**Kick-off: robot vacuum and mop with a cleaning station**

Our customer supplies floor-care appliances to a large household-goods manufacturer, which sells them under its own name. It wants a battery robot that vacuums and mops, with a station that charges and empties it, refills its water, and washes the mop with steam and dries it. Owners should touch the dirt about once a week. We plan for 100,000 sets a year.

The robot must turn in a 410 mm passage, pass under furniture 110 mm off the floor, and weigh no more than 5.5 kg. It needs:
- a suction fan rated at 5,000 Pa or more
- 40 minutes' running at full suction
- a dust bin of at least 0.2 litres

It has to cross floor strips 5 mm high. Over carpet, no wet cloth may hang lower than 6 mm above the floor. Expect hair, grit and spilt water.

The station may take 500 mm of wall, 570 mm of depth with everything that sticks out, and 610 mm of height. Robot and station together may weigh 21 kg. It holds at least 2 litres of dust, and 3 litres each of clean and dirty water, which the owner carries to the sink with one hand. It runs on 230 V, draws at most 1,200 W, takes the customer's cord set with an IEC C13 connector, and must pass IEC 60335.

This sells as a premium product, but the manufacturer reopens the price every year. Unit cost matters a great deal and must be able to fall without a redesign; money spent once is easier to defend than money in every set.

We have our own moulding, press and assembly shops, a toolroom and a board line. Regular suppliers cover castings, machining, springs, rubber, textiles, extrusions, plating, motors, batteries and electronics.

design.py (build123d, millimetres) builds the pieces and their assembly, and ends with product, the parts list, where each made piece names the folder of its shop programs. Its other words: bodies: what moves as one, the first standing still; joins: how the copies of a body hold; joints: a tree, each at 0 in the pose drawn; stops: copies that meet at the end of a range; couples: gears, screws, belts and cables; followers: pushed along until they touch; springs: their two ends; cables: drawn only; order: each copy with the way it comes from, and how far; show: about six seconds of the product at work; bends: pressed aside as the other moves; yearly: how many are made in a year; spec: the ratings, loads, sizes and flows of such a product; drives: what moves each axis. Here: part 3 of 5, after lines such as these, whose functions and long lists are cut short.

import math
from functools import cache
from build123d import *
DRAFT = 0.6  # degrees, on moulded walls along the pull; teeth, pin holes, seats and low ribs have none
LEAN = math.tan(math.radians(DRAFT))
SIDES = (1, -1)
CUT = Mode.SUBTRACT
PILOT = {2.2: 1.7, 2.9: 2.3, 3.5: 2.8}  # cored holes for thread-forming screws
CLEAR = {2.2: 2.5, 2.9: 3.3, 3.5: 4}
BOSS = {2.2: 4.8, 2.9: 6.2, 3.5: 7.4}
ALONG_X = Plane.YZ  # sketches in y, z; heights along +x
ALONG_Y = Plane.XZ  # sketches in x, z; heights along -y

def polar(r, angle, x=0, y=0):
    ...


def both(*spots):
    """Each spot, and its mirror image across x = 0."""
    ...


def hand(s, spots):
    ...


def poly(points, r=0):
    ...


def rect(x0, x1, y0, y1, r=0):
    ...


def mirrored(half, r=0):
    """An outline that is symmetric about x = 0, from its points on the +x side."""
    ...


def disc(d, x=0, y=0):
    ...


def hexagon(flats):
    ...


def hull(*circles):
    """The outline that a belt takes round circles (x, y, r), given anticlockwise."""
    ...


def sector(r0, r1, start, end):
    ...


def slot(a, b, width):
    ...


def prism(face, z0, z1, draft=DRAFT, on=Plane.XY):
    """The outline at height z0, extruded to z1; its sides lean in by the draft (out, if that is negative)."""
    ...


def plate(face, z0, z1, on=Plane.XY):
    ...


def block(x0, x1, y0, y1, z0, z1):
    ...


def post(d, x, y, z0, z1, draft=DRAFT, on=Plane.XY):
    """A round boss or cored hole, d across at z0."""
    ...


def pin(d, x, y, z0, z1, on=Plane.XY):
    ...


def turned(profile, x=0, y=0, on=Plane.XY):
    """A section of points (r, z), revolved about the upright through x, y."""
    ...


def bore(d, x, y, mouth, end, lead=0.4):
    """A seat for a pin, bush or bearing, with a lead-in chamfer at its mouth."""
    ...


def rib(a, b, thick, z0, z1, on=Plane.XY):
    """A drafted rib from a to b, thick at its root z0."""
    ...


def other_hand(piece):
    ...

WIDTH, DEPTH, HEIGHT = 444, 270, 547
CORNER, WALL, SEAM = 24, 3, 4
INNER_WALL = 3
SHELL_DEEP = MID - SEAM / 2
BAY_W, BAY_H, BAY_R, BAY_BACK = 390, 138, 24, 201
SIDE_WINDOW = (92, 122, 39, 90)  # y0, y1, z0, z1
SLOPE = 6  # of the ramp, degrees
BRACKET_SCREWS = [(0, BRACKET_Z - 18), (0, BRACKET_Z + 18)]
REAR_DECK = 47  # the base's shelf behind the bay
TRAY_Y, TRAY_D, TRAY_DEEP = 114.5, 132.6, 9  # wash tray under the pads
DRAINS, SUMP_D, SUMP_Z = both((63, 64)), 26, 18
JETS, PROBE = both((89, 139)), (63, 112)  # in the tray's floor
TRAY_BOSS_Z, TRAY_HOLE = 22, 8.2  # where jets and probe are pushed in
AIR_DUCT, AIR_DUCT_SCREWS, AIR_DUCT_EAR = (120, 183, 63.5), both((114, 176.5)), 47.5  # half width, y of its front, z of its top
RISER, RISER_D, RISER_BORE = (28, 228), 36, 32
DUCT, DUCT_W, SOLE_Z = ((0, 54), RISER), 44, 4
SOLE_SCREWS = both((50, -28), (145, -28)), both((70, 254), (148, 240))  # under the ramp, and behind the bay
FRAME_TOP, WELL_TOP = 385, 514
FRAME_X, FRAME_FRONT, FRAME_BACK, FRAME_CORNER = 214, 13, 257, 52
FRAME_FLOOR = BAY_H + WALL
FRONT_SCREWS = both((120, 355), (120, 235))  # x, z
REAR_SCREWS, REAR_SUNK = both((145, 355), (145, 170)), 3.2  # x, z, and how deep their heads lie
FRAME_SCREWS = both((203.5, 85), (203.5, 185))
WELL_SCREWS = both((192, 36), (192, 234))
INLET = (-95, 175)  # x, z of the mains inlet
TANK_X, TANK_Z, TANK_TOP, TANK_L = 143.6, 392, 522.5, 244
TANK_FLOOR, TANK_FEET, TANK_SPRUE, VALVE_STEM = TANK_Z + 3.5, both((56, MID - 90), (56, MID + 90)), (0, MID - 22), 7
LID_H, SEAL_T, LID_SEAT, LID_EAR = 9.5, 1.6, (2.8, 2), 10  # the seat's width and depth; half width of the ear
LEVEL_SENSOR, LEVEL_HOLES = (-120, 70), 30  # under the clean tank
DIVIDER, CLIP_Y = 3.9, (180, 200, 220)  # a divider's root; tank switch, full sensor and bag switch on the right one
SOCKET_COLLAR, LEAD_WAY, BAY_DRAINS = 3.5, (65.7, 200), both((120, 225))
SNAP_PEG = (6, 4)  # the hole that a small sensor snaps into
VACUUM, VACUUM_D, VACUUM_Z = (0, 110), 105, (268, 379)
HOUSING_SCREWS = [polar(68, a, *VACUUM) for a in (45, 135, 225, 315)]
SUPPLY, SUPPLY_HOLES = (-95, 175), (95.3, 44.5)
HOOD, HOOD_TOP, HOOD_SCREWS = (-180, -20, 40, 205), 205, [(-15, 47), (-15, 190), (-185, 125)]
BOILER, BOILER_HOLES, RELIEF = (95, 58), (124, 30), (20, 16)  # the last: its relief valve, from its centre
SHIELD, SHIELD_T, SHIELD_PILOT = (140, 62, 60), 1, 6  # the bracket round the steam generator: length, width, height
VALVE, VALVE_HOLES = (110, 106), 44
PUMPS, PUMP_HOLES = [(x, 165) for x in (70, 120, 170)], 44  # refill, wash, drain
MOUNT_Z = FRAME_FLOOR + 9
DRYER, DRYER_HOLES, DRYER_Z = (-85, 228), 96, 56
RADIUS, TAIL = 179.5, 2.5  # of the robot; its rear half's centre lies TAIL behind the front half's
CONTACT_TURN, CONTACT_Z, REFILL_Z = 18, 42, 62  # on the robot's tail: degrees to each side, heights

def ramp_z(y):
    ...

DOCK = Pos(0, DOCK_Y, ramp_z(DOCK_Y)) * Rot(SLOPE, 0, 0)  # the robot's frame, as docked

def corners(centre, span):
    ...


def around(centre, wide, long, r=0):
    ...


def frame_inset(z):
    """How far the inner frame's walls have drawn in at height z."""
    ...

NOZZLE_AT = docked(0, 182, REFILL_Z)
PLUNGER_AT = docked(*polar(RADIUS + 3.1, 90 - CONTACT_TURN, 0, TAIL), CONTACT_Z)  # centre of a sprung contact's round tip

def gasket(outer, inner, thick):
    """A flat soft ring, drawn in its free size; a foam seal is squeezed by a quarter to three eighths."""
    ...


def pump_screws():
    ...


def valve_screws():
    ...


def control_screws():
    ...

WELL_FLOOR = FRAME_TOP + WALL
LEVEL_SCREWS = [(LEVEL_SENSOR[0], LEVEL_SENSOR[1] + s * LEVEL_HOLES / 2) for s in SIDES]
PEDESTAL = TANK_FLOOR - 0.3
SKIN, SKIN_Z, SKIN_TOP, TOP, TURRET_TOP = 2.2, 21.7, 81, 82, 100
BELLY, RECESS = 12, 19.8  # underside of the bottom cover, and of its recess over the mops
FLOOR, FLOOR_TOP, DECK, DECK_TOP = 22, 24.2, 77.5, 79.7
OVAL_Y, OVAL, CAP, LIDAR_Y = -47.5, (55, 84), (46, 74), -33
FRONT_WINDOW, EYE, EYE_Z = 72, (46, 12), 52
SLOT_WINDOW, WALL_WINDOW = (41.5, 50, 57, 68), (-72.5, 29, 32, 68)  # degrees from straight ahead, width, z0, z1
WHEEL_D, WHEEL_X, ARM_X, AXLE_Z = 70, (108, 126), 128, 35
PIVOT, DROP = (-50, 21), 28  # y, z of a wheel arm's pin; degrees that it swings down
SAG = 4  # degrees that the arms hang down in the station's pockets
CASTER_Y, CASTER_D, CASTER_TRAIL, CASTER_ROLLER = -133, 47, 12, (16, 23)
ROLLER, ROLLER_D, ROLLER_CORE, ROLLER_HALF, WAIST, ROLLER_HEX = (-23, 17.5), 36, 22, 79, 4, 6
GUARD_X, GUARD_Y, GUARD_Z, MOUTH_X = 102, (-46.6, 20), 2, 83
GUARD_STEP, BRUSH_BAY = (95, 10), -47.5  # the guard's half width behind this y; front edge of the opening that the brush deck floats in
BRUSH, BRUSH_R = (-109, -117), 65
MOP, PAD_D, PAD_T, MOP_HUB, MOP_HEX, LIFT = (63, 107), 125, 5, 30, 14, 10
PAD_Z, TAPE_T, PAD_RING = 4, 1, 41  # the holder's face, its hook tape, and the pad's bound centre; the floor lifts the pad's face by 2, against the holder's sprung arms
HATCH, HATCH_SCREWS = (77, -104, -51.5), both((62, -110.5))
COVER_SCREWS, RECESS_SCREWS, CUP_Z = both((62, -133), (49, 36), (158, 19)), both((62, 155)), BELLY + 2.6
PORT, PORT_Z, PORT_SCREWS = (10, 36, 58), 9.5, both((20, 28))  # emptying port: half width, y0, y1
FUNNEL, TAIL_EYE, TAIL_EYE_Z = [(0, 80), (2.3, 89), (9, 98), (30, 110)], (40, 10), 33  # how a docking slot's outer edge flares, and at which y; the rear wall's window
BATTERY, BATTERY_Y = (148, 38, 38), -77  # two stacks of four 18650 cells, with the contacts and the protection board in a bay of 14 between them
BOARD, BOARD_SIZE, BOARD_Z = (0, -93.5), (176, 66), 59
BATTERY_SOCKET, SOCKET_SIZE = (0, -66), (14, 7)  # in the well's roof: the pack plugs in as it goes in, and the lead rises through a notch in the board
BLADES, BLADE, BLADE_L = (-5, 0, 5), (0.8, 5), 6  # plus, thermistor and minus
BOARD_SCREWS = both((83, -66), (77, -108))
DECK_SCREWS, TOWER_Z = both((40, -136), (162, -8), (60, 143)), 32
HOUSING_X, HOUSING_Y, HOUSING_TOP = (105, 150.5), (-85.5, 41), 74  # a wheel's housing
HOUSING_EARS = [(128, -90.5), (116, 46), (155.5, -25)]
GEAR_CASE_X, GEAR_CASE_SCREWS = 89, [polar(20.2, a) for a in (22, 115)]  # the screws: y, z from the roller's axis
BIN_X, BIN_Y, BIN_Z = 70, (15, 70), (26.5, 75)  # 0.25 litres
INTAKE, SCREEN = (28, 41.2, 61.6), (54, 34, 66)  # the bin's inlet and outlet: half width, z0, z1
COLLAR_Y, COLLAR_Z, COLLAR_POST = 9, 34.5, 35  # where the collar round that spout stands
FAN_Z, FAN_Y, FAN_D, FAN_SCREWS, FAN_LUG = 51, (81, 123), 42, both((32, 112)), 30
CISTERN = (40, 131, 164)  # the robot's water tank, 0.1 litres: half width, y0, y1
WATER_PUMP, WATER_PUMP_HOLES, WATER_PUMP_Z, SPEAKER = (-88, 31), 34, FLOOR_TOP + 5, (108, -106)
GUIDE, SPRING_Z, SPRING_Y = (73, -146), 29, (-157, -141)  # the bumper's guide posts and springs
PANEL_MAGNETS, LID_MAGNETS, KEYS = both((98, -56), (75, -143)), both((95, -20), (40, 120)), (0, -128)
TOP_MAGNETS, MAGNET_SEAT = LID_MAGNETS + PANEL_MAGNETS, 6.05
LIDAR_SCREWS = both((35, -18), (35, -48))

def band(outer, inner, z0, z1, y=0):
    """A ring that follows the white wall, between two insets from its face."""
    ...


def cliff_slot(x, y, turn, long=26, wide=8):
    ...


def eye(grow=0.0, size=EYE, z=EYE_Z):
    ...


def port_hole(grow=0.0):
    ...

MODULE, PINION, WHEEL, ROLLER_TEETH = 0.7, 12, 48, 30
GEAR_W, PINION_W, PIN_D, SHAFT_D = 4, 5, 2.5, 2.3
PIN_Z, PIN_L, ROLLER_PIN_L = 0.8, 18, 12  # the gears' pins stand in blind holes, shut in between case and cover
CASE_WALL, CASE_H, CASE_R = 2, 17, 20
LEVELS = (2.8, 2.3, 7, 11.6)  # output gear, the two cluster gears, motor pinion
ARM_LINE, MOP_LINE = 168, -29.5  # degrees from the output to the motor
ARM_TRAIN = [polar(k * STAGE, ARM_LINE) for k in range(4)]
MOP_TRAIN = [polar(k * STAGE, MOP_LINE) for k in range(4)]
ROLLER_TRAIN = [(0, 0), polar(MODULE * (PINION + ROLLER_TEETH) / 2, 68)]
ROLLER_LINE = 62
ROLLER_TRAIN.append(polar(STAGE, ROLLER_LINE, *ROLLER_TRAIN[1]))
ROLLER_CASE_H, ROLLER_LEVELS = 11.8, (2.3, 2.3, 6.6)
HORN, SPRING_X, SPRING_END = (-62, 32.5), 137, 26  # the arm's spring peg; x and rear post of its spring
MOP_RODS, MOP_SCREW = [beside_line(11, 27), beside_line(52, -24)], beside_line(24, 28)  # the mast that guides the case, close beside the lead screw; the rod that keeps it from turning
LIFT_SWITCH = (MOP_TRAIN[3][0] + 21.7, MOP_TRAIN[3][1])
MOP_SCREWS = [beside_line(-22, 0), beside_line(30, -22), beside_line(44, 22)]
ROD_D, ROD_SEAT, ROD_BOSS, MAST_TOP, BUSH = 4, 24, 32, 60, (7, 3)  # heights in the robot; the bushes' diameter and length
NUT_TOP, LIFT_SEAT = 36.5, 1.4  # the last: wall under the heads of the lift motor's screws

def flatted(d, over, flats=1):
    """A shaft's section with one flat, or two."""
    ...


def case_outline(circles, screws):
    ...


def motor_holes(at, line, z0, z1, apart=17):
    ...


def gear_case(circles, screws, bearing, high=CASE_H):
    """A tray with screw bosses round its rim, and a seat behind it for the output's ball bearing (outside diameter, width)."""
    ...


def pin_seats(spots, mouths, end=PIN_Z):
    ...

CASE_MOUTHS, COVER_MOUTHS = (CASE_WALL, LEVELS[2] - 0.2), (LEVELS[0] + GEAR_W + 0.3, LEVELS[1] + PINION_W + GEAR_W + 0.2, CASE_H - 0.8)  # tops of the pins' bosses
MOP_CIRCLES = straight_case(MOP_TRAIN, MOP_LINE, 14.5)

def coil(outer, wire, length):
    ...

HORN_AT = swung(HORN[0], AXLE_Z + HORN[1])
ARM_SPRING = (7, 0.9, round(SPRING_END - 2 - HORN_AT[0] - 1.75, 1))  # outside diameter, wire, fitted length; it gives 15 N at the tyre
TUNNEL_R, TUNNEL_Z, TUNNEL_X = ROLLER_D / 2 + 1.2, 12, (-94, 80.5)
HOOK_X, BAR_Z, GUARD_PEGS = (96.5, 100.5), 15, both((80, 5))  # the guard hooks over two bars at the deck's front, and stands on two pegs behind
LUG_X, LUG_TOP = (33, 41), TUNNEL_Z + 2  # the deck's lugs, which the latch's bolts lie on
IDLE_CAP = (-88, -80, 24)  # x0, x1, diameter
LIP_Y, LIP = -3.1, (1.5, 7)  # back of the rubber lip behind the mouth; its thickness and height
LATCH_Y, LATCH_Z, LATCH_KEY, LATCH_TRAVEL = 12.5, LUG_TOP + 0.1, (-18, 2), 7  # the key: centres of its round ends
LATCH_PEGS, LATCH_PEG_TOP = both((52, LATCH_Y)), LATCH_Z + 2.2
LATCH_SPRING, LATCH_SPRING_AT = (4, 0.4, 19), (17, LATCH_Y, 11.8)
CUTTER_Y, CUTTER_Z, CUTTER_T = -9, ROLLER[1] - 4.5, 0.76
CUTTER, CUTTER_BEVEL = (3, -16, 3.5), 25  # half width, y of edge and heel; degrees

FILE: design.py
def guard_below(lift=0.0):
    """All that lies under the guard's sole, moved up by lift: a lead-in of 45 degrees, the flat, and the slope at its back."""
    (y0, y1), z = GUARD_Y, GUARD_Z + lift
    nose = TUNNEL_Z - 0.4 - GUARD_Z
    return plate(poly([(y0 - 3, z + nose + 3), (y0 + nose, z), (0, z), (2 * y1, z + 15), (2 * y1, -9), (y0 - 3, -9)]), -110, 110, ALONG_X)


GUARD_BAR = ROLLER[0] - TUNNEL_R - 2.1  # y of the deck's front, which the hooks reach to


def hook_cores(start):
    """The blades that reach up through the guard's sole and form the undersides of its hooks."""
    return [block(s * HOOK_X[0], s * HOOK_X[1], GUARD_BAR, GUARD_BAR + 2.3, start, BAR_Z + 0.3) for s in SIDES]


def make_guard():
    (y0, y1), z, t, (step_x, step_y) = GUARD_Y, GUARD_Z, 2, GUARD_STEP
    bar, stand = GUARD_BAR, lambda solid: solid - guard_below(1)
    with BuildPart() as p:
        plan = mirrored([(GUARD_X, y0), (GUARD_X, step_y), (step_x, step_y), (step_x, y1)], 1.5)
        add((plate(plan, z, TUNNEL_Z) & guard_below(t + 0.1)) - guard_below())
        walls = [rib((-GUARD_X + 2, bar + 0.9), (GUARD_X - 2, bar + 0.9), 2, z, TUNNEL_Z), rib((TUNNEL_X[0] - 2, LIP_Y + 1), (88, LIP_Y + 1), 2.4, z, TUNNEL_Z), rib((TUNNEL_X[0] - 1, bar + 1), (TUNNEL_X[0] - 1, LIP_Y + 1), 2, z, TUNNEL_Z)]
        add([stand(w) for w in walls + [rib((-70, y1 - 0.85), (70, y1 - 0.85), 1.5, 9, LUG_TOP - 0.4)]])
        add([plate(poly([(-38, z - 1), (LIP_Y + 0.06, z - 1), (LIP_Y - 0.07, TUNNEL_Z + 1), (-38, TUNNEL_Z + 1)]), s * 3, s * MOUTH_X, ALONG_X) for s in SIDES], mode=CUT)
        # middle bar with the cutter's seat; cradle and keeper of the idle cap
        add([stand(rib((0, -42), (0, LIP_Y + 1), 3, z, 8)), post(5.6, 0, CUTTER_Y, z + 1, CUTTER_Z), rib((0, -24), (0, CUTTER_Y), 2.6, 7, CUTTER_Z)])
        add([rib((-85.5, -30), (-85.5, -16), 2.2, z + 1, ROLLER[1] - IDLE_CAP[2] / 2), rib((IDLE_CAP[0] - 1.2, -30), (IDLE_CAP[0] - 1.2, -16), 2.2, z + 1, 15)])
        add(post(PILOT[2.2] + 0.05, 0, CUTTER_Y, CUTTER_Z, CUTTER_Z - 7), mode=CUT)
        # ribbed lenses on the lead-in, teeth behind the mouth, and the skids that the deck rides on
        lens = lambda x, half: hull((x - half, -41.5, 1), (x, -41.55, 3.2), (x + half, -41.5, 1), (x, -41.45, 3.2))
        add([(plate(lens(x, half), z, TUNNEL_Z) & guard_below(1)) - guard_below(-0.7) for x, half in both((42, 14)) + [(0, 11)]])
        add([(plate(around((x, -41.5), 1.4, 4.4), z, TUNNEL_Z) & guard_below(1)) - guard_below(-1.4) for x, in both(*[(32 + 4 * k,) for k in range(6)])])
        tooth = poly([(LIP_Y - 3.1, LIP[1] + 0.2), (LIP_Y + 1, LIP[1] + 0.2), (LIP_Y + 1, TUNNEL_Z), (LIP_Y - 0.3, TUNNEL_Z), (LIP_Y - 3.1, LIP[1] + 1.8)])
        add([plate(tooth, -110, 110, ALONG_X) & prism(around((x, LIP_Y), 3.6, 20), TUNNEL_Z, z) for x, in both(*[(29 + 5.5 * k,) for k in range(6)])])
        add([plate(poly([(-26, z + 0.5), (-21, 0), (-4, 0), (0, z + 0.5)]), x - 2, x + 2, ALONG_X) for x, in both((97,))])
        # hooks at the front, each over a window for its core, and pegs at the back
        hook = poly([(bar + 2.3, 8), (bar + 4.4, 6), (bar + 4.2, BAR_Z + 2.3), (bar, BAR_Z + 2.3), (bar, BAR_Z + 0.3), (bar + 2.3, BAR_Z + 0.3)])
        add(hook_cores(z), mode=CUT)
        add([stand(plate(hook, -110, 110, ALONG_X) & prism(rect(s * (HOOK_X[0] - 0.13), s * (HOOK_X[1] + 0.13), -60, -20), 5, 20)) for s in SIDES] + [s for at in GUARD_PEGS for s in (stand(post(5, *at, z, TUNNEL_Z)), post(3, *at, TUNNEL_Z, BAR_Z, 3))])
        # the latch's window, its two posts, and the trough of its spring
        add(plate(slot((LATCH_KEY[0], LATCH_Y), (LATCH_KEY[1] + LATCH_TRAVEL, LATCH_Y), 10), z, TUNNEL_Z), mode=CUT)
        start, stop = LATCH_SPRING_AT[0] + 0.5, LATCH_SPRING_AT[0] + LATCH_SPRING[2]
        trough = [rib((start, LATCH_Y + s * 3), (stop + 1, LATCH_Y + s * 3), 1.6, 5, LUG_TOP - 0.2) for s in SIDES] + [rib((stop + 0.93, LATCH_Y - 3.5), (stop + 0.93, LATCH_Y + 3.5), 2, 5, LUG_TOP - 0.2)]
        add([stand(s) for s in trough + [post(6.8, *at, 5, LATCH_Z - 0.05) for at in LATCH_PEGS]] + [pin(BOSS[2.2], *at, LUG_TOP, LATCH_PEG_TOP) for at in LATCH_PEGS])
        add([post(PILOT[2.2] + 0.05, *at, LATCH_PEG_TOP, LATCH_PEG_TOP - 7) for at in LATCH_PEGS], mode=CUT)
    return p.part


def make_guard_lip():
    """It wipes the floor behind the mouth; one lies on each side of the middle bar."""
    with BuildPart() as p:
        extrude(rect(3.2, MOUTH_X - 0.2, 0, LIP[1], 0.5), LIP[0])
    return p.part


def make_latch():
    """A finger slides it toward +x against its spring, and its two bolts leave the deck's lugs. Their ramps let the guard click home."""
    z, top, y = LATCH_Z, LATCH_Z + 2, LATCH_Y
    with BuildPart() as p:
        add(plate(rect(-LATCH_PEGS[0][0] - LATCH_TRAVEL - 5, LATCH_PEGS[0][0] + 5, y - 5.1, y + 5.3, 2), z, top))
        add([prism(slot(*[(x, y) for x in LATCH_KEY], 9.4), z, 3) - guard_below(), prism(rect(LATCH_SPRING_AT[0] - 2, LATCH_SPRING_AT[0] + 0.02, y - 1.9, y + 1.9), z, 10.2)])
        add([plate(poly([(x - 3, z), (x + 1.5, z), (x + 1.4, z + 4.5), (x + 0.3, z + 4.5), (x - 3, z + 0.6)]), -2.5, 4.1 - y, ALONG_Y) for x in (-LUG_X[0], LUG_X[1])])
        add([prism(around((sum(LATCH_KEY) / 2 + s * 6.4, y), 11.2, 6.4, 1.8), 3, z) for s in SIDES], mode=CUT)
        add([plate(slot((x - LATCH_TRAVEL + 0.1, y), (x - 0.1, y), BOSS[2.2] + 0.2), z, top) for x, _ in LATCH_PEGS], mode=CUT)
    return p.part


def make_latch_spring():
    return coil(*LATCH_SPRING)


def make_cutter():
    """Its ground edge lies just under the roller's waist."""
    with BuildPart() as p:
        half, edge, heel = CUTTER
        extrude(rect(-half, half, edge, heel, 0.6), CUTTER_T)
        add(pin(CLEAR[2.2], 0, 0, 0, 1), mode=CUT)
        add(plate(poly([(edge, 0), (edge + 2 * CUTTER_T / math.tan(math.radians(CUTTER_BEVEL)), 2 * CUTTER_T), (edge, 2 * CUTTER_T)]), -4, 4, ALONG_X), mode=CUT)
    return p.part


# ---------------------------------------------------------------- side brush, about its shaft
TUFT_Z, TUFT_DROOP, TUFT_TURNS = 9.5, 12, (-100, 20, 140)  # straight, the tips would lie 4 below the floor


def tuft_frame(turn):
    return Rot(0, 0, turn) * Pos(0, 0, TUFT_Z) * Rot(0, 90 + TUFT_DROOP, 0)


TUFT_D, TUFT_ROOT, TUFT_ARM = 3, 9, 17


def brush_hub_blank():
    with BuildPart() as p:
        add(turned([(1.15, 5), (2.4, 5), (2.5, 3.2), (8, 3.2), (11, 6), (11.1, 10), (9.3, 10), (9.1, 6.8), (7.2, 5.2), (4, 5.2), (3.8, 10.4), (1.15, 10.4)]))
        add([prism(rect(7, TUFT_ARM, -2.6, 2.6, 1).moved(Rot(0, 0, turn)), 10, 3.2) for turn in TUFT_TURNS])
        add(plate(flatted(4.05, 3.55), 6.5, 11), mode=CUT)
    return p.part


def make_brush_hub():
    with BuildPart() as p:
        add(brush_hub_blank())
        add([pin(TUFT_D, 0, 0, TUFT_ROOT, 30).moved(tuft_frame(turn)) for turn in TUFT_TURNS], mode=CUT)
    return p.part


def make_tuft():
    knee = (TUFT_Z - 0.6) / math.sin(math.radians(TUFT_DROOP))
    tips = [spot for k in range(-2, 3) for spot in ((2 * k - 0.5, BRUSH_R - knee), (2 * k + 0.5, BRUSH_R - knee), (1.1 * k + 0.55, 2))]
    with BuildPart() as p:
        add([pin(TUFT_D - 0.05, 0, 0, TUFT_ROOT, TUFT_ARM + 0.5), plate(mirrored([(1.2, TUFT_ARM), (2.5, knee)]), -0.6, 0.6, ALONG_X)])
        add(plate(poly([(2.4, -0.3), (-2.4, -0.3), *tips[:-1]]), -0.55, 0.55, ALONG_X).moved(Pos(0, 0, knee) * Rot(0, -TUFT_DROOP, 0)))
    return p.part


# ---------------------------------------------------------------- mops
@cache
def make_left_mop_case():
    """It slides on two bushes far apart on its mast."""
    foot, top = ROD_BOSS + 0.3 - FLOOR_TOP, MAST_TOP - FLOOR_TOP
    mast, rod = MOP_RODS
    room = prism(hull(*[(x, y, r - 1) for x, y, r in MOP_CIRCLES]), CASE_H + 1, 0)
    line = math.degrees(math.atan2(rod[1] - mast[1], rod[0] - mast[0]))
    oblong = lambda wide: slot(polar(0.5, line, *rod), polar(-0.5, line, *rod), wide)
    webs = [rib(polar(v, MOP_LINE, *mast), polar(-9, MOP_LINE + 90, *polar(v, MOP_LINE, *mast)), 2, CASE_H, foot) for v in (-3.5, 3.5)] + [rib(rod, polar(9, MOP_LINE + 90, *rod), 2.4, CASE_H, foot)]
    with BuildPart() as p:
        add(gear_case(MOP_CIRCLES, MOP_SCREWS, (32, 7)))
        add([post(11.5, *mast, CASE_H, z) for z in (foot, top)] + [prism(oblong(8), CASE_H, foot)] + [w - room for w in webs + [rib(MOP_TRAIN[3], (LIFT_SWITCH[0] + 3, LIFT_SWITCH[1]), 1.6, CASE_H, 3)]])
        add(plate(around((-1.5, -3), 18, 18, 2).moved(Pos(*MOP_SCREW) * Rot(0, 0, MOP_LINE)), CASE_H - 2, CASE_H) - room)
        add([post(6, *MOP_TRAIN[2], 1, CASE_MOUTHS[1]), post(3.6, *MOP_TRAIN[3], 1, LEVELS[3] - 0.5)])  # the second keeps the pinion on its shaft
        add([cut for z, way in ((foot, 1), (top, -1)) for cut in (bore(BUSH[0] - 0.05, *mast, z, z + way * BUSH[1]), post(BUSH[0] - 1, *mast, z, (foot + top) / 2))], mode=CUT)
        add(pin_seats(MOP_TRAIN[1:3], CASE_MOUTHS) + [prism(oblong(ROD_D + 0.42), foot, CASE_H), pin(4.2, *MOP_SCREW, 0, CASE_H)], mode=CUT)
        add([pin(d, *polar(s * 4.5, MOP_LINE, *MOP_SCREW), 0, z) for s in SIDES for d, z in ((1.8, CASE_H), (3.5, CASE_H - LIFT_SEAT))], mode=CUT)
    return p.part


@cache
def make_left_mop_cover():
    top = CASE_H + CASE_WALL
    with BuildPart() as p:
        add(plate(case_outline(MOP_CIRCLES, MOP_SCREWS), CASE_H, top))
        add([post(6, *at, CASE_H, z) for at, z in zip(MOP_TRAIN[1:], COVER_MOUTHS[1:])] + [pin(6, *at, top, top + 0.7) for at in MOP_TRAIN[1:3]])
        add(pin_seats(MOP_TRAIN[1:], COVER_MOUTHS[1:], PIN_Z + PIN_L + 0.1) + [pin(CLEAR[2.2], *at, CASE_H, top) for at in MOP_SCREWS] + motor_holes(MOP_TRAIN[3], MOP_LINE, CASE_H, top), mode=CUT)
    return p.part


def make_right_mop_case():
    return other_hand(make_left_mop_case())


def make_right_mop_cover():
    return other_hand(make_left_mop_cover())


HOLDER_ARM = (24.5, 28.5, 32, 34.5)  # radii of the slit inside a sprung arm, and of the one outside it


def make_mop_holder():
    """Its disc hangs on three curved arms, which give 3 N a millimetre, so that the pad follows the floor. The water drips through their slits."""
    r, hub, top = PAD_D / 2 - 3, MOP_HUB / 2, FLOOR_TOP + LEVELS[0]
    with BuildPart() as p:
        add(turned([(0, 1.2), (hub - 0.6, 1.2), (hub, 1.8), (hub + 0.05, PAD_Z), (r, PAD_Z), (r, PAD_Z + 2), (hub - 1.8, PAD_Z + 2), (hub - 2, 3.2), (0, 3.2)]))
        add([prism(hexagon(MOP_HEX + 0.15), 3, top)] + [rib(polar(6, a), polar(hub - 1, a), 1.4, 3, PAD_Z + 2) for a in range(0, 360, 60)])
        add([post(9.6, 0, 0, 1.2, top - 3.6), pin(MAGNET_SEAT, 0, 0, top - 2, top)], mode=CUT)
        r0, r1, r2, r3 = HOLDER_ARM
        slits = [(r0, r1, 10, 120), (r1, r2, 114, 120), (r2, r3, 114, 224)]
        add([plate(sector(inner, outer, a + start, a + end), PAD_Z, PAD_Z + 2) for a in range(0, 360, 120) for inner, outer, start, end in slits], mode=CUT)
    return p.part


def make_hook_tape():
    return gasket(disc(PAD_D - 9), disc(2 * HOLDER_ARM[-1] + 3), TAPE_T)


def make_mop_pad():
    """Microfibre pile on a loop back, which the holder's hook tape grips; the stitching round its edge is left off"""
    return gasket(disc(PAD_D), disc(PAD_RING), PAD_T)


def make_pad_ring():
    """The pad's bound centre; it is stretched over the holder's hub."""
    return gasket(disc(PAD_RING), disc(MOP_HUB - 0.8), PAD_T - 1)


# ---------------------------------------------------------------- bin, fan and water
def bin_plan(inset=0.0):
    return rect(inset - BIN_X, BIN_X - inset, BIN_Y[0] + inset, BIN_Y[1] - inset, 5 - inset)


def bin_holes():
    return [plate(rect(-w, w, z0, z1, 2), y0, y1, ALONG_Y) for (w, z0, z1), y0, y1 in ((INTAKE, -BIN_Y[0] - 3, 40), (SCREEN, 3 - BIN_Y[1], -130))]


FILTER_Y, FILTER_X, FILTER_Z = (BIN_Y[1] - 12.15, BIN_Y[1] - 4.15), 62, (BIN_Z[0] + 1.8, BIN_Z[1] - 3)


def make_bin():
    with BuildPart() as p:
        add(prism(bin_plan(), BIN_Z[1], BIN_Z[0]))
        add(prism(bin_plan(1.8), BIN_Z[1], BIN_Z[0] + 1.8), mode=CUT)
        add([rib((s * (FILTER_X - 3), FILTER_Y[0] - 1.1), (s * (BIN_X - 1.2), FILTER_Y[0] - 1.1), 2, BIN_Z[0] + 1, BIN_Z[0] + 20) for s in SIDES])
        add([rib((s * (FILTER_X + 1.2), FILTER_Y[0] - 1), (s * (FILTER_X + 1.2), BIN_Y[1] - 1.4), 2, BIN_Z[0] + 1, BIN_Z[0] + 20) for s in SIDES])
        add(bin_holes() + [plate(rect(2.5 - PORT[0], PORT[0] - 2.5, PORT[1] + 4.5, PORT[2] - 2.7, 1), BIN_Z[0], BIN_Z[0] + 1.8)], mode=CUT)
    return p.part


def make_bin_flap():
    """Fixed under the bin along its front edge: the robot's suction draws it shut, the station's bends it open."""
    with BuildPart() as p:
        extrude(port_hole(-0.9), 1)
    return p.part


def make_bin_lid():
    """Finger and thumb lift the bin by the bar between its two wells; a rib underneath holds the filter against its gasket."""
    z, wells = BIN_Z[1], [(s * 11, 37) for s in SIDES]
    with BuildPart() as p:
        add([plate(bin_plan(), z, z + 1.8), plate(bin_plan(3), z - 2.9, z) - plate(bin_plan(4.4), z - 3, z)])
        add([rib((x, 25), (x, 60), 1.8, z + 1.8, DECK_TOP - 0.1) for x in (-30, 30)] + [rib((-50, FILTER_Y[0] - 1), (50, FILTER_Y[0] - 1), 1.8, z, z - 6)])
        add([prism(around(at, 19.6, 29.6, 5.8), z, z - 10) for at in wells])
        add([prism(around(at, 16, 26, 4), z + 1.8, z - 8.2) for at in wells], mode=CUT)
    return p.part


def make_bin_seal():
    """Drawn in its free size: lid and bin squeeze it by a fifth."""
    return gasket(bin_plan(1.6), bin_plan(3.1), 1.8)


PANES = [(x, sum(SCREEN[1:]) / 2) for x in (-37, 0, 37)]
PANE = (34, 32)


def make_filter_frame():
    with BuildPart() as p:
        add(prism(rect(-FILTER_X, FILTER_X, *FILTER_Z, 3), -FILTER_Y[1], -FILTER_Y[0], on=ALONG_Y))
        add([prism(around(at, *PANE, 1), -FILTER_Y[0], -FILTER_Y[1], on=ALONG_Y) for at in PANES], mode=CUT)
        w, z0, z1 = SCREEN  # a groove cores out the rim that carries the gasket
        groove = prism(rect(1.9 - FILTER_X, FILTER_X - 1.9, FILTER_Z[0] + 1.9, FILTER_Z[1] - 1.9, 1.2), -FILTER_Y[0], 2 - FILTER_Y[1], on=ALONG_Y)
        add(groove - prism(rect(-w - 1.8, w + 1.8, z0 - 1.8, z1 + 1.8, 2), -FILTER_Y[1], -FILTER_Y[0], on=ALONG_Y), mode=CUT)
    return p.part


def fan_duct_holes():
    return [pin(CLEAR[2.9], *at, -10, FAN_LUG + 3.5) for at in FAN_SCREWS]


def make_fan_duct():
    y0, (w, z0, z1) = BIN_Y[1] + 1.8, SCREEN
    with BuildPart() as p:
        add(prism(rect(-w - 3.5, w + 3.5, z0 - 3.5, z1 + 3.5, 5), -FAN_Y[0] + 1, -y0, on=ALONG_Y))
        add([post(51, 0, FAN_Z, 3 - FAN_Y[0], -FAN_Y[1] - 1, on=ALONG_Y), prism(rect(-38, 38, FAN_LUG - 0.36, FAN_LUG + 2.66), 3 - FAN_Y[0], -FAN_SCREWS[0][1] - 5, on=ALONG_Y)])
        add([prism(rect(-w - 1, w + 1, z0 - 1, z1 + 1, 2.5), -y0, -FAN_Y[0] + 3, on=ALONG_Y), post(46.6, 0, FAN_Z, -FAN_Y[1] - 1, -FAN_Y[0] + 1, on=ALONG_Y), pin(30, 0, FAN_Z, -y0, -FAN_Y[0], ALONG_Y)], mode=CUT)
        add(fan_duct_holes(), mode=CUT)
    return p.part


def make_screen_gasket():
    """One on each side of the bin's outlet: on the filter, and on the fan's duct."""
    w, z0, z1 = SCREEN
    return gasket(rect(-w - 5, w + 5, z0 - 4, z1 + 4, 4), rect(-w, w, z0, z1, 2), 3)


def make_fan_sleeve():
    """Drawn in its free size: fan and duct squeeze it by a seventh."""
    with BuildPart() as p:
        add(turned([(15, 0), (23.05, 0), (23.35, 28), (FAN_D / 2 - 0.15, 28), (FAN_D / 2 - 0.15, 1), (15, 1)]))
    return p.part


def cistern_plan(inset=0.0):
    x, y0, y1 = CISTERN
    return rect(inset - x, x - inset, y0 + inset, y1 - inset, 5 - inset)


CISTERN_TOP = DECK - 2
OUTLET, OVERFLOW = (CISTERN[2] - 10, 31), (CISTERN[1] + 8.5, CISTERN_TOP - 4.5)  # y, z of its two spouts; the upper one vents it, and leads an overfill out under the robot


def spout_bores():
    return [post(2, *at, 3 - CISTERN[0], -90, -DRAFT, ALONG_X) for at in (OUTLET, OVERFLOW)]


def refill_hole():
    return pin(8, 0, REFILL_Z, 3 - CISTERN[2], -220, ALONG_Y)


def make_cistern():
    with BuildPart() as p:
        add([prism(cistern_plan(), CISTERN_TOP, FLOOR_TOP)] + [post(4.4, *at, 1.2 - CISTERN[0], -7 - CISTERN[0], 1, ALONG_X) for at in (OUTLET, OVERFLOW)])
        add([prism(cistern_plan(1.8), CISTERN_TOP, FLOOR_TOP + 1.8), *spout_bores(), refill_hole()], mode=CUT)
    return p.part


def make_cistern_lid():
    z = CISTERN_TOP
    with BuildPart() as p:
        add([plate(cistern_plan(), z, z + 1.8), plate(cistern_plan(1.85), z - 2, z) - plate(cistern_plan(3.2), z - 2, z)])
    return p.part


# ---------------------------------------------------------------- standard parts
HEADS = {2.2: (4.2, 1.83), 2.9: (5.5, 2.41), 3.5: (6.6, 2.9), 1.6: (3.2, 1.3), 2: (4, 1.6), 2.5: (5, 2.1), 4: (8, 3.1)}


def make_screw(d, long):
    """A pan head with a cross recess; thread-forming sizes end in a point."""
    wide, high = HEADS[d]
    tip = (0.1 * d, 0.8 * d) if d in PILOT else (0.38 * d, 0.12 * d)
    with BuildPart() as p:
        add(turned([(0, -long), (tip[0], -long), (d / 2, tip[1] - long), (d / 2, 0), (wide / 2, 0), (wide / 2, 0.55 * high), (0.32 * wide, high), (0, high)]))
        add([plate(around((0, 0), *size), 0.45 * high, high) for size in ((0.5 * wide, 0.13 * wide), (0.13 * wide, 0.5 * wide))], mode=CUT)
    return p.part


def make_round(d, long, bore=0.0, edge=0.0):
    """A dowel, magnet, washer, insert or bearing ring, standing on z = 0."""
    with BuildPart() as p:
        Cylinder(d / 2, long, align=(Align.CENTER, Align.CENTER, Align.MIN))
        if edge:
            chamfer(p.edges().filter_by(GeomType.CIRCLE), edge)
        if bore:
            Hole(bore / 2)
    return p.part


def make_insert():
    with BuildPart() as p:
        add(pin(4, 0, 0, -4, 0) - pin(3, 0, 0, -4, 0))
    return p.part


# ---------------------------------------------------------------- bought units
def unit(solids, holes=()):
    with BuildPart() as p:
        add(solids)
        if holes:
            add(list(holes), mode=CUT)
    return p.part


def barbs(half, z, way=-1):
    """Two sprung wedges that catch half a millimetre over the edges of a hole, at height z."""
    return [plate(poly([(s * (half - 0.5), z), (s * (half + 0.5), z), (s * (half - 0.5), z + way * 2.5)]), -1.2, 1.2, ALONG_Y) for s in SIDES]


def snap_peg(seat, catch, size=SNAP_PEG):
    """A barbed peg through a wall, from the face that the unit sits on to the one that it catches behind."""
    way = math.copysign(1, catch - seat)
    return [plate(around((0, 0), size[0] - 0.04, size[1] - 0.04), seat, catch + way * 2.5), *barbs(size[0] / 2, catch, way)]


def tapped(d, pitch, apart, deep):
    return [{"male": False, "d": d, "pitch": pitch, "from": [s * apart / 2, 0, 0], "to": [s * apart / 2, 0, -deep]} for s in SIDES]


def motor(d, long, boss, apart, back):
    """A motor's can: its face on z = 0, its screws along x."""
    return unit([turned([(0, 2), (boss / 2, 2), (boss / 2, 0), (d / 2 - 0.8, 0), (d / 2, -0.8), (d / 2, -long), (0, -long)])] + back,
                [pin(SHAFT_D + 0.04, 0, 0, -6, 3)] + [pin(2.5, s * apart / 2, 0, -5, 0) for s in SIDES])


def make_wheel_motor():
    return motor(24.4, 31, 7, 17, [pin(22, 0, 0, -32.5, -31), pin(13, 0, 0, -36, -32.5)])  # encoder board and magnet


def make_roller_motor():
    return motor(27.7, 38, 10, 16, [pin(10, 0, 0, -40.5, -38)] + [block(s * 9 - 0.2, s * 9 + 0.2, -1.4, 1.4, -42, -38) for s in SIDES])


def make_mop_motor():
    return motor(32, 16, 7, 17, [pin(30, 0, 0, -18, -16)])


def make_motor_shaft(long):
    return unit([pin(SHAFT_D, 0, 0, -5.9, long - PINION_W), plate(flatted(SHAFT_D, 2), long - PINION_W, long)])


def make_lift_motor():
    can = pin(12, 0, 0, -24, -9) & block(-6, 6, -5, 5, -24, -9)
    return unit([block(-6, 6, -5, 5, -9, 0), can, pin(4, 0, 0, 0, 0.8), pin(5, 0, 0, -25, -24)], [pin(3.04, 0, 0, -5, 1)] + [pin(1.6, s * 4.5, 0, -2.2, 0) for s in SIDES])


LEAD_SCREW = 18.5


def make_lift_screw():
    return unit([pin(3, 0, 0, -4.9, LEAD_SCREW)])


BRUSH_MOTOR_L = 32


def make_brush_motor():
    return unit([pin(16, 0, 0, -13, 0), pin(15.5, 0, 0, -BRUSH_MOTOR_L, -13), pin(6.8, 0, 0, 0, 2)], [pin(4.04, 0, 0, -8, 3)] + [pin(2, s * 5.5, 0, -4, 0) for s in SIDES])


BRUSH_SHAFT = FLOOR_TOP - 6.5


def make_brush_shaft():
    flat = plate(flatted(4, 3.5), BRUSH_SHAFT - 5, BRUSH_SHAFT)
    return unit([pin(4, 0, 0, -7.9, BRUSH_SHAFT - 5), flat], [pin(2, 0, 0, BRUSH_SHAFT - 6, BRUSH_SHAFT)])


def make_lidar_base():
    top = DECK - 0.3
    ears = [plate(slot(at, (at[0] * 0.7, at[1]), 8), DECK - 8, DECK - 6) for at in LIDAR_SCREWS]
    return unit([plate(rect(-29, 29, LIDAR_Y - 23, LIDAR_Y + 23, 8), 62, top), *ears], [pin(12.1, 0, LIDAR_Y, 68, top)] + [pin(CLEAR[2.9], *at, 60, DECK) for at in LIDAR_SCREWS])


def make_lidar_head():
    return unit([pin(12, 0, LIDAR_Y, 68.05, DECK), pin(32, 0, LIDAR_Y, DECK, TURRET_TOP - 4.5)], [pin(8, x, 89, 33 + 14, 33 + 17, ALONG_Y) for x in (-5, 5)])


def make_fan():
    """Along z, with its inlet on z = 0."""
    long = FAN_Y[1] - FAN_Y[0]
    outlets = [pin(6, *polar(15.5, a), 10, long) for a in range(0, 360, 45)]
    return unit([pin(FAN_D, 0, 0, 0, long)], [pin(26, 0, 0, 0, 3), pin(38, 0, 0, 2, 13), pin(4.04, 0, 0, 13, 30)] + outlets)


def make_impeller():
    vanes = [plate(around((11, 0), 13, 0.8).moved(Rot(0, 0, a)), 3, 10) for a in range(0, 360, 40)]
    return unit([pin(36, 0, 0, 10, 11.5), pin(4, 0, 0, 6, 29.95)] + vanes)


def make_battery():
    at, top = (BATTERY_SOCKET[0], BATTERY_SOCKET[1] - BATTERY_Y), BATTERY[2] / 2
    contacts = [plate(around((at[0] + x, at[1]), BLADE[0], BLADE[1] + 2), top - BLADE_L - 1, top) for x in BLADES]
    return unit([plate(around((0, 0), *BATTERY[1:], 9), -BATTERY[0] / 2, BATTERY[0] / 2, ALONG_X)], contacts)


def make_battery_socket():
    """Its flange lies on z = 0, under the well's roof; the pack's sprung contacts grip its blades."""
    blades = [plate(around((x, 0), *BLADE), -1.5 - BLADE_L, -1.5) for x in BLADES]
    return unit([plate(around((0, 0), SOCKET_SIZE[0] + 3, SOCKET_SIZE[1] + 3), -1.5, 0), *blades, *snap_peg(0, 2.2, SOCKET_SIZE)])


def make_cliff_sensor():
    return unit([plate(cliff_slot(0, 0, 0, 25.56, 7.56), BELLY + 3, FLOOR_TOP), plate(cliff_slot(0, 0, 0, 27.6, 7.56), FLOOR_TOP, 30), *barbs(12.8, FLOOR)], [pin(4.5, x, 0, BELLY + 3, BELLY + 4) for x in (-6, 6)])


def make_carpet_sensor():
    return unit([pin(13.96, 0, 0, BELLY + 5.5, FLOOR_TOP), pin(17, 0, 0, FLOOR_TOP, 30), *barbs(7, FLOOR)])


def make_front_sensor():
    nose = plate(eye(-0.05), 174.4, 177.6, ALONG_Y)
    return unit([nose, plate(rect(-26, 26, EYE_Z - 8, EYE_Z + 8, 2), 165, 174.5, ALONG_Y)], [pin(8, x, EYE_Z, 176.8, 180, ALONG_Y) for x in (-15, 0, 15)])


def window_sensor(wide, z0, z1):
    return unit([band(SKIN + 1.1, SKIN + 9, z0, z1) & block(-wide / 2, wide / 2, -190, -150, z0, z1)])


def make_docking_receiver():
    return window_sensor(24, SLOT_WINDOW[2], SLOT_WINDOW[3])


def make_wall_sensor():
    return window_sensor(20, 42, 62)


def make_tail_sensor():
    """Two receivers either side of a fin steer the robot back along the beacon's beam; an emitter talks to the station."""
    x, z = TAIL_EYE[0] / 2 + 4, TAIL_EYE_Z
    body = band(SKIN, SKIN + 8, z - 7.5, z + 7.5, TAIL) & block(-x, x, 150, 190, 0, TOP)
    return unit([body, band(0.2, SKIN + 1, z - 6, z + 6, TAIL) & plate(eye(-0.05, TAIL_EYE, z), -170, -190, ALONG_Y)])


def make_lift_switch():
    """A slotted opto switch; the flag clears its beam in the last millimetre of the lift."""
    return unit([block(-5, 5, -3, 3, FLOOR_TOP, 38.5), *snap_peg(FLOOR_TOP, FLOOR)], [block(-1.6, 1.6, -4, 4, FLOOR_TOP + 2, 40)])


def make_flap_rivet():
    return unit([turned([(0, -0.4), (2.2, -0.4), (2.2, 0), (1.5, 0), (1.5, 1.5), (1.8, 1.5), (1.2, 2.3), (0, 2.3)])], [pin(1.6, 0, 0, -1, 1)])


def make_bump_switch():
    """A slotted opto switch; the bumper's flag enters its gap."""
    return unit([block(-4, 4, -3.5, 5.5, FLOOR_TOP, SPRING_Z + 4.5), *snap_peg(FLOOR_TOP, FLOOR)], [block(-5, 5, -4, 2, SPRING_Z - 1.5, SPRING_Z + 1.5)])


def make_drop_switch():
    return unit([*snap_peg(HOUSING_TOP, HOUSING_TOP - 2), block(-5, 5, -4, 4, HOUSING_TOP, HOUSING_TOP + 2.8)])


def make_key_module():
    return unit([plate(around(KEYS, 50, 14, 2), DECK_TOP - 2.6, DECK_TOP)])


def make_speaker():
    return unit([turned([(0, 24.5), (6.75, 24.5), (6.75, 26.9), (11, 26.9), (12.2, 29), (14, 29), (14, 29.6), (12, 29.6), (4, 28), (0, 28.6)])])


def footed(body, spots, clear, thick=2.5, hub=(0, 0)):
    """A unit with ears for its screws."""
    return unit(body + [plate(slot(at, hub, clear + 5), 0, thick) for at in spots], [pin(clear, *at, 0, thick) for at in spots])


PUMP_BARBS = (-9, -4.6, 5)  # the inlet, and the two outlets

def make_water_pump():
    ports = [pin(3, x, 38, 0, -18, ALONG_Y) for x in PUMP_BARBS]
    return footed([pin(24, 0, 0, 0, 30), plate(around((0, 0), 24, 24, 4), 30, 43)] + ports, [(0, s * WATER_PUMP_HOLES / 2) for s in SIDES], CLEAR[2.9])


def make_drip_nozzle():
    return unit([pin(4.96, 0, 0, RECESS - 0.5, FLOOR_TOP), pin(7, 0, 0, FLOOR_TOP, 26), pin(3, 0, 0, 26, 31), *barbs(2.5, FLOOR)], [pin(1.5, 0, 0, 18, 32)])


def make_refill_valve():
    """Drawn in its free size; its bead lies inside the tank."""
    steps = (12.6, -176, -181.8), (8.8, 4 - CISTERN[2], -176), (9.6, 4 - CISTERN[2], 2.2 - CISTERN[2])
    return unit([pin(d, 0, REFILL_Z, a, b, ALONG_Y) for d, a, b in steps], [pin(4, 0, REFILL_Z, -150, -183, ALONG_Y)])


def make_filter_pane():
    pleats = [plate(poly([(x - 1.3, -0.1), (x + 1.3, -0.1), (x, 5)]), -PANE[1] / 2 + 1.5, PANE[1] / 2 - 1.5, ALONG_Y) for x in range(-15, 16, 3)]
    return unit([prism(around((0, 0), *PANE, 1), 0, 7)], pleats)


STUB = 5  # takes a silicone hose of 4 mm bore


def stub(x, y, root, tip, on=Plane.XY):
    """A hose tail with a barb, and room for a spring clip behind it."""
    barb = tip - math.copysign(4, tip - root)
    return turned([(0, root), (STUB / 2, root), (STUB / 2, barb), (STUB / 2 + 0.6, barb), (STUB / 2 - 0.2, tip), (0, tip)], x, y, on)


TAIL_L, ELBOW_Z = 15, 10.5  # from a fitting's middle to the tip of its hose tail; height of the elbows' tails


def wall_fitting(d, front, flange, hole=0.0):
    """A fitting that snaps into the bay's back wall from the bay; z runs out into the bay from the wall's middle. One with a hole has a hose tail."""
    back = stub(0, 0, -4.5, -TAIL_L) if hole else pin(5, 0, 0, -5, -4.5)
    return unit([pin(d - 0.04, 0, 0, -4.5, 1.95), pin(flange, 0, 0, 1.95, front), back, *barbs(d / 2, -1.95)], [pin(hole, 0, 0, -TAIL_L, front)] if hole else [])


def make_refill_nozzle():
    """Its soft cup slants with the robot's tail, which presses it in by 0.8."""
    reach = BAY_BACK - NOZZLE_AT[1] + 1
    beyond = block(-10, 10, -10, 10, 0, 5).moved(Pos(0, 0, reach) * Rot(SLOPE - DRAFT, 0, 0))
    return unit([wall_fitting(12, reach + 2, 15, 3)], [beyond, pin(10, 0, 0, reach - 4, reach + 2)])


def make_spout():
    return wall_fitting(8, 5, 11, 3)


def make_beacon():
    return wall_fitting(10, 6, 16)


def make_charge_plunger():
    """Drawn as the robot's stud presses it in."""
    reach = BAY_BACK - PLUNGER_AT[1]
    return unit([wall_fitting(12, reach - 8, 15), pin(5, 0, 0, reach - 8, reach), Solid.make_sphere(2.5, Plane.XY.offset(reach))])


def elbow(top, bore, nozzle=()):
    """Drawn in its free size: it stands on the sole plate, and the tray's floor grips it."""
    body = [pin(TRAY_HOLE + 0.6, 0, 0, SOLE_Z, top), stub(0, ELBOW_Z, 0, -TAIL_L, ALONG_Y), *nozzle]
    return unit(body, [pin(bore, 0, 0, ELBOW_Z - 2, 50), pin(3.5, 0, ELBOW_Z, -TAIL_L - 1, 0, ALONG_Y)])


def make_drain_elbow():
    return elbow(SUMP_Z - 0.2, 4.5)


def make_steam_jet():
    """It fires straight up at the pad's face."""
    floor = ramp_z(JETS[0][1]) - TRAY_DEEP
    return elbow(floor, 3.8, [post(7.5, 0, 0, floor, floor + 5, 8)])


def make_strainer():
    d = SUMP_D - 0.8
    slots = [plate(around((x, s * 5.5), 0.5, 15 - abs(x) * 0.9 - 7), 3, 4) for x in range(-6, 7, 2) for s in SIDES]
    return unit([pin(d, 0, 0, 0, 4), plate(around((0, 0), 10, 1.2), 4, 6.5)], [pin(d - 2, 0, 0, 0, 3.4)] + slots)


def make_tray_probe():
    """Two pins that the water joins before the tray brims over. Drawn in its free size."""
    floor = ramp_z(PROBE[1]) - TRAY_DEEP
    return unit([pin(11, 0, 0, TRAY_BOSS_Z - 2, TRAY_BOSS_Z), pin(TRAY_HOLE + 0.6, 0, 0, TRAY_BOSS_Z, floor)] + [pin(1, s * 2, 0, floor, floor + 1.5) for s in SIDES])


def make_tank_valve():
    """Drawn in its free size: it grips the tank's floor like a grommet, and its stem seals in the socket."""
    return unit([turned([(2, -VALVE_STEM), (3.6, -VALVE_STEM), (4.3, 2 - VALVE_STEM), (4.3, -1.5), (6.4, -1.5), (7, 0), (6.6, 0), (6.6, 2.5), (8, 2.5), (8, 6), (2, 6)])])


def make_tank_socket():
    top = WALL + SOCKET_COLLAR
    return unit([pin(22, 0, 0, top, top + 2), pin(15.96, 0, 0, -6, top), stub(0, 0, -6, -18), *barbs(8, 0)], [pin(8, 0, 0, 0, top + 2), pin(3.5, 0, 0, -18, 0)])


def make_vacuum_motor():
    long, r = VACUUM_Z[1] - VACUUM_Z[0], VACUUM_D / 2
    outlets = [pin(16, *polar(30, a), 0, long - 20) for a in range(0, 360, 60)]
    return unit([turned([(0, 0), (r, 0), (r, 12), (42, 16), (42, long - 42), (r, long - 36), (r, long), (0, long)])], [pin(40, 0, 0, long - 5, long), pin(98, 0, 0, long - 24, long - 3), pin(8.05, 0, 0, 20, long)] + outlets)


def make_vacuum_impeller():
    long = VACUUM_Z[1] - VACUUM_Z[0]
    vanes = [plate(around((30, 0), 32, 0.8).moved(Rot(0, 0, a)), long - 20, long - 5) for a in range(0, 360, 40)]
    return unit([pin(94, 0, 0, long - 21, long - 20), pin(8, 0, 0, 20.05, long - 14)] + vanes)


def make_dust_bag():
    z0, z1 = TANK_Z + 12, TANK_TOP - LID_H - 3
    return unit([plate(rect(-58, 58, 36, 251.5, 11), z0, z1)], [plate(rect(-57, 57, 37, 250.5, 10), z0 + 1, z1 - 1), pin(RISER_D - 0.4, *RISER, z0, z0 + 1)])


def make_supply():
    parts = [block(-20, 10, -15, 15, 1.6, 27), pin(18, -32, 8, 1.6, 27), pin(10, 24, 10, 1.6, 20), pin(10, 24, -4, 1.6, 20), block(-48, -41, -8, 8, 1.6, 12), block(41, 48, -8, 8, 1.6, 12)]
    return unit([plate(around((0, 0), 101.6, 50.8, 1), 0, 1.6)] + parts, [pin(3.2, *at, 0, 2) for at in corners((0, 0), SUPPLY_HOLES)])


def make_boiler():
    feet = [block(s * 50, s * 68, -20, 20, 0, 3) for s in SIDES]
    ports = [stub(x, 0, 50, 64) for x in (-38, 38)] + [pin(12, *RELIEF, 50, 62), stub(*RELIEF, 62, 74)]
    return unit([plate(around((0, 0), 108, 52, 8), 0, 50), pin(17, 0, 0, 50, 58)] + feet + ports, [pin(CLEAR[2.9], *at, 0, 3) for at in corners((0, 0), BOILER_HOLES)])


def make_station_pump():
    ports = [stub(x, 0, 72, 84) for x in (-8, 8)]
    return footed([pin(32, 0, 0, 0, 46), plate(around((0, 0), 34, 34, 8), 46, 72)] + ports, [(0, s * PUMP_HOLES / 2) for s in SIDES], CLEAR[2.9])


def make_valve():
    ports = [stub(x, 0, 45, 55) for x in (-9, 0, 9)]
    return footed([plate(around((0, 0), 30, 22, 2), 0, 45)] + ports, [(s * VALVE_HOLES / 2, 0) for s in SIDES], CLEAR[2.9])


def make_level_sensor():
    """z points down from the well's floor; its head reaches up into the pedestal."""
    return footed([plate(around((0, 0), 20, 12, 1), FRAME_TOP - PEDESTAL + 2.6, 4)], [(0, s * LEVEL_HOLES / 2) for s in SIDES], CLEAR[2.9])


RIB_TOP = DIVIDER - 2 * (WELL_TOP - WELL_FLOOR + 1) * LEAN  # thickness of the edge that a clip sits on


def clip_on(reach, long, holes=()):
    """A sensor that looks along +x, with a spring clip over the top edge of a wall."""
    wall = prism(around((0, 0), RIB_TOP, 20), 0, -long - 1, -DRAFT)
    return unit([block(-2.4, 0, -7, 7, -10, 1.5), block(0, reach, -7, 7, -long, 1.5)], [wall, *holes])


def make_full_sensor():
    return clip_on(5.4, 18)


def make_presence_switch():
    return clip_on(4.4, 12, [pin(3, y, -7, 3.8, 5, ALONG_X) for y in (-2.5, 2.5)])


def make_dryer():
    front, z = BAY_BACK - DRYER[1], DRYER_Z - REAR_DECK
    body = [plate(around((0, 0), 80, 44, 5), 0, 24), pin(64, 0, 48, -16, 16, ALONG_Y), plate(around((0, z), 59.4, 9.4, 2), 21, 2 - front, ALONG_Y)]
    return footed(body, [(s * DRYER_HOLES / 2, 0) for s in SIDES], CLEAR[2.9])


def make_mains_inlet():
    """IEC 60320 C14 with a fuse drawer below; z points out of the wall."""
    clips = [plate(poly([(s * 13.5, -INNER_WALL - 0.25), (s * 14.25, -INNER_WALL - 0.25), (s * 13.5, -8)]), -4, 4, ALONG_Y) for s in SIDES]
    pins = [block(x - 1, x + 1, y - 2, y + 2, -13, 0) for x, y in ((-7, -3.5), (7, -3.5), (0, -7.5))]
    hollows = [plate(around((0, -5.5), 24.5, 16.5, 2), -13, 3), plate(around((0, 10), 25, 9, 1) - around((0, 10), 24, 8, 0.5), 2, 3)]
    return unit([unit([plate(around((0, 0), 31, 35, 2), 0, 3), plate(around((0, 0), 27.3, 30.7, 1.2), -16, 0)] + clips, hollows)] + pins)


# ---------------------------------------------------------------- where everything sits
HAND = {1: "left", -1: "right"}
FLIP = Rot(180, 0, 0)
SAGGED = Pos(0, *PIVOT) * Rot(-SAG, 0, 0) * Pos(0, *PIVOT).inverse()
ARMS = {s: DOCK * SAGGED * Plane((s * ARM_X, 0, AXLE_Z), (0, s, 0), (s, 0, 0)).location for s in SIDES}
MOPS = {s: DOCK * Pos(s * MOP[0], MOP[1], FLOOR_TOP) for s in SIDES}
ROLLER_CASE = DOCK * Plane((GEAR_CASE_X, *ROLLER), (0, 1, 0), (1, 0, 0)).location
ROLLER_AXIS = DOCK * Pos(0, *ROLLER)
CASTER = DOCK * Pos(0, CASTER_Y)
SIDE_BRUSH = DOCK * Pos(*BRUSH)
REAR = Pos(0, DEPTH) * Rot(0, 0, 180)
FACING_FRONT, FACING_BACK = Rot(90, 0, 0), Rot(-90, 0, 0)
OUTWARD = {s: Rot(0, s * 90, 0) for s in SIDES}


def meshed(frame, spots, output, levels):
    """Places of a train's gears from the output to the motor's pinion, each turned so that its teeth meet the gaps of the one before."""
    places, turn, count = [frame], 0, output
    for a, b, z in zip(spots, spots[1:], levels[1:]):
        line = math.degrees(math.atan2(b[1] - a[1], b[0] - a[0]))
        turn, count = line + 180 - 180 / PINION + (line - turn) * count / PINION, WHEEL
        places.append(frame * Pos(*b, z) * Rot(0, 0, turn))
    return places


ARM_GEARS = {s: meshed(ARMS[s], hand(s, ARM_TRAIN), WHEEL, LEVELS) for s in SIDES}
MOP_GEARS = {s: meshed(MOPS[s], hand(s, MOP_TRAIN), WHEEL, LEVELS) for s in SIDES}
ROLLER_GEARS = meshed(ROLLER_CASE, ROLLER_TRAIN, ROLLER_TEETH, ROLLER_LEVELS)
CLUSTERS = [at for train in (ARM_GEARS, MOP_GEARS) for s in SIDES for at in train[s][1:3]] + [ROLLER_GEARS[1]]
PINIONS = [train[s][3] for train in (ARM_GEARS, MOP_GEARS) for s in SIDES] + [ROLLER_GEARS[2]]
CASE_TOP = CASE_H + CASE_WALL
MOP_SHAFT = CASE_TOP - LEVELS[3]
WHEEL_MOTORS = [ARMS[s] * Pos(*hand(s, ARM_TRAIN)[3]) * Rot(0, 0, s * (ARM_LINE + 90)) for s in SIDES]
MOP_MOTORS = [MOPS[s] * Pos(*hand(s, MOP_TRAIN)[3], CASE_TOP) * Rot(0, 0, s * (MOP_LINE + 90)) * FLIP for s in SIDES]
LIFT_MOTORS = [MOPS[s] * Pos(s * MOP_SCREW[0], MOP_SCREW[1], CASE_H) * Rot(0, 0, s * MOP_LINE) * FLIP for s in SIDES]
ROLLER_MOTOR = ROLLER_CASE * Pos(*ROLLER_TRAIN[2]) * Rot(0, 0, ROLLER_LINE + 90)
BRUSH_MOTOR = SIDE_BRUSH * Pos(0, 0, FLOOR_TOP) * Rot(0, 180, 0)
SLEEVES = {s: ROLLER_AXIS * Plane((s * WAIST, 0, 0), (0, s, 0), (s, 0, 0)).location for s in SIDES}
FAN = DOCK * Pos(0, FAN_Y[0], FAN_Z) * FACING_BACK
SPRING_ENDS = {s: [(s * SPRING_X, SPRING_END - 2 - y, HORN_AT[1]) for y in (ARM_SPRING[2], 0)] for s in SIDES}
COLLAR = DOCK * Pos(0, COLLAR_Y, FLOOR_TOP) * Rot(90 + DRAFT, 0, 0) * Pos(0, COLLAR_Z - FLOOR_TOP)  # on the rear faces of its posts
INLET_AT = Pos(INLET[0], FRAME_BACK - frame_inset(INLET[1]), INLET[1]) * Rot(-90 - DRAFT, 0, 0)
WINDOW_Y, WINDOW_Z = sum(SIDE_WINDOW[:2]) / 2, sum(SIDE_WINDOW[2:]) / 2
SIDE_WINDOWS = [Pos(s * (WIDTH / 2 - WALL - (SHELL_DEEP - WINDOW_Y) * LEAN), WINDOW_Y, WINDOW_Z) * Rot(0, 0, -s * DRAFT) * Plane((0, 0, 0), (0, s, 0), (s, 0, 0)).location for s in SIDES]


def seats(frame, spots, z, way=Location()):
    return [frame * Pos(x, y, z) * way for x, y in spots]


def in_back_wall(x, z):
    return Pos(x, BAY_BACK, z) * FACING_FRONT


WORLD = Location()
SCREWS = {  # what they fix: the screw, and the seat of each head; the machine screws have a locking patch
    "frame": ("Screw 3.5x13", seats(WORLD, FRAME_SCREWS, FRAME_FLOOR)),
    "well": ("Screw 3.5x16", seats(WORLD, WELL_SCREWS, WELL_FLOOR + SOCKET_COLLAR)),
    "front shell": ("Screw 3.5x13", [Pos(x, FRAME_FRONT + frame_inset(z) + INNER_WALL + 0.02, z) * FACING_BACK for x, z in FRONT_SCREWS]),
    "rear shell": ("Screw 3.5x13", [Pos(x, DEPTH - REAR_SUNK, z) * FACING_BACK for x, z in REAR_SCREWS]),
    "bracket": ("Screw 2.9x9.5", [Pos(x, DEPTH + 2.5, z) * FACING_BACK for x, z in BRACKET_SCREWS]),
    "motor housing": ("Screw 2.9x9.5", seats(WORLD, HOUSING_SCREWS, WELL_FLOOR)),
    "dryer duct": ("Screw 2.9x9.5", seats(WORLD, AIR_DUCT_SCREWS, AIR_DUCT_EAR)),
    "level sensor": ("Screw 2.9x9.5", seats(WORLD, LEVEL_SCREWS, FRAME_TOP - 2.5, FLIP)),
    "dryer": ("Screw 2.9x9.5", seats(WORLD, [(DRYER[0] + s * DRYER_HOLES / 2, DRYER[1]) for s in SIDES], REAR_DECK + 2.5)),
    "station boards": ("Screw 2.9x9.5", seats(WORLD, control_screws() + corners(SUPPLY, SUPPLY_HOLES), MOUNT_Z + 1.6)),
    "boiler": ("Screw 2.9x13", seats(WORLD, corners(BOILER, BOILER_HOLES), MOUNT_Z + SHIELD_T + 3)),
    "pumps": ("Screw 2.9x9.5", seats(WORLD, pump_screws() + valve_screws(), MOUNT_Z + 2.5)),
    "hood": ("Screw 2.9x9.5", seats(WORLD, HOOD_SCREWS, MOUNT_Z + 2.5)),
    "sole": ("Screw 2.9x9.5", seats(WORLD, SOLE_SCREWS[0] + SOLE_SCREWS[1], SOLE_Z, FLIP)),
    "roller drive": ("Screw 2.2x6.5", seats(ROLLER_CASE, GEAR_CASE_SCREWS, CASE_WALL)),
    "latch": ("Screw 2.2x6.5", seats(DOCK, LATCH_PEGS, LATCH_PEG_TOP + 0.8)),
    "wheel modules": ("Screw 2.9x9.5", seats(DOCK, both(*HOUSING_EARS), FLOOR_TOP + 2.2)),
    "water pump": ("Screw 2.9x9.5", seats(DOCK, [(WATER_PUMP[0], WATER_PUMP[1] + s * WATER_PUMP_HOLES / 2) for s in SIDES], WATER_PUMP_Z + 2.5)),
    "main board": ("Screw 2.9x9.5", seats(DOCK, BOARD_SCREWS, BOARD_Z + 1.6)),
    "deck": ("Screw 2.9x9.5", seats(DOCK, DECK_SCREWS, TOWER_Z + 2)),
    "bottom cover": ("Screw 2.9x9.5", seats(DOCK, COVER_SCREWS, CUP_Z, FLIP)),
    "hatch": ("Screw 2.9x9.5", seats(DOCK, HATCH_SCREWS, CUP_Z, FLIP)),
    "port": ("Screw 2.9x13", seats(DOCK, PORT_SCREWS, PORT_Z, FLIP)),
    "recess": ("Screw 2.9x9.5", seats(DOCK, RECESS_SCREWS, RECESS, FLIP)),
    "caster": ("Screw 2.9x9.5", [CASTER * Pos(0, 0, 41)]),
    **{f"{HAND[s]} hub": ("Screw 2.9x9.5", [ARMS[s] * Pos(0, 0, WHEEL_X[0] + 2.5 - ARM_X) * FLIP]) for s in SIDES},
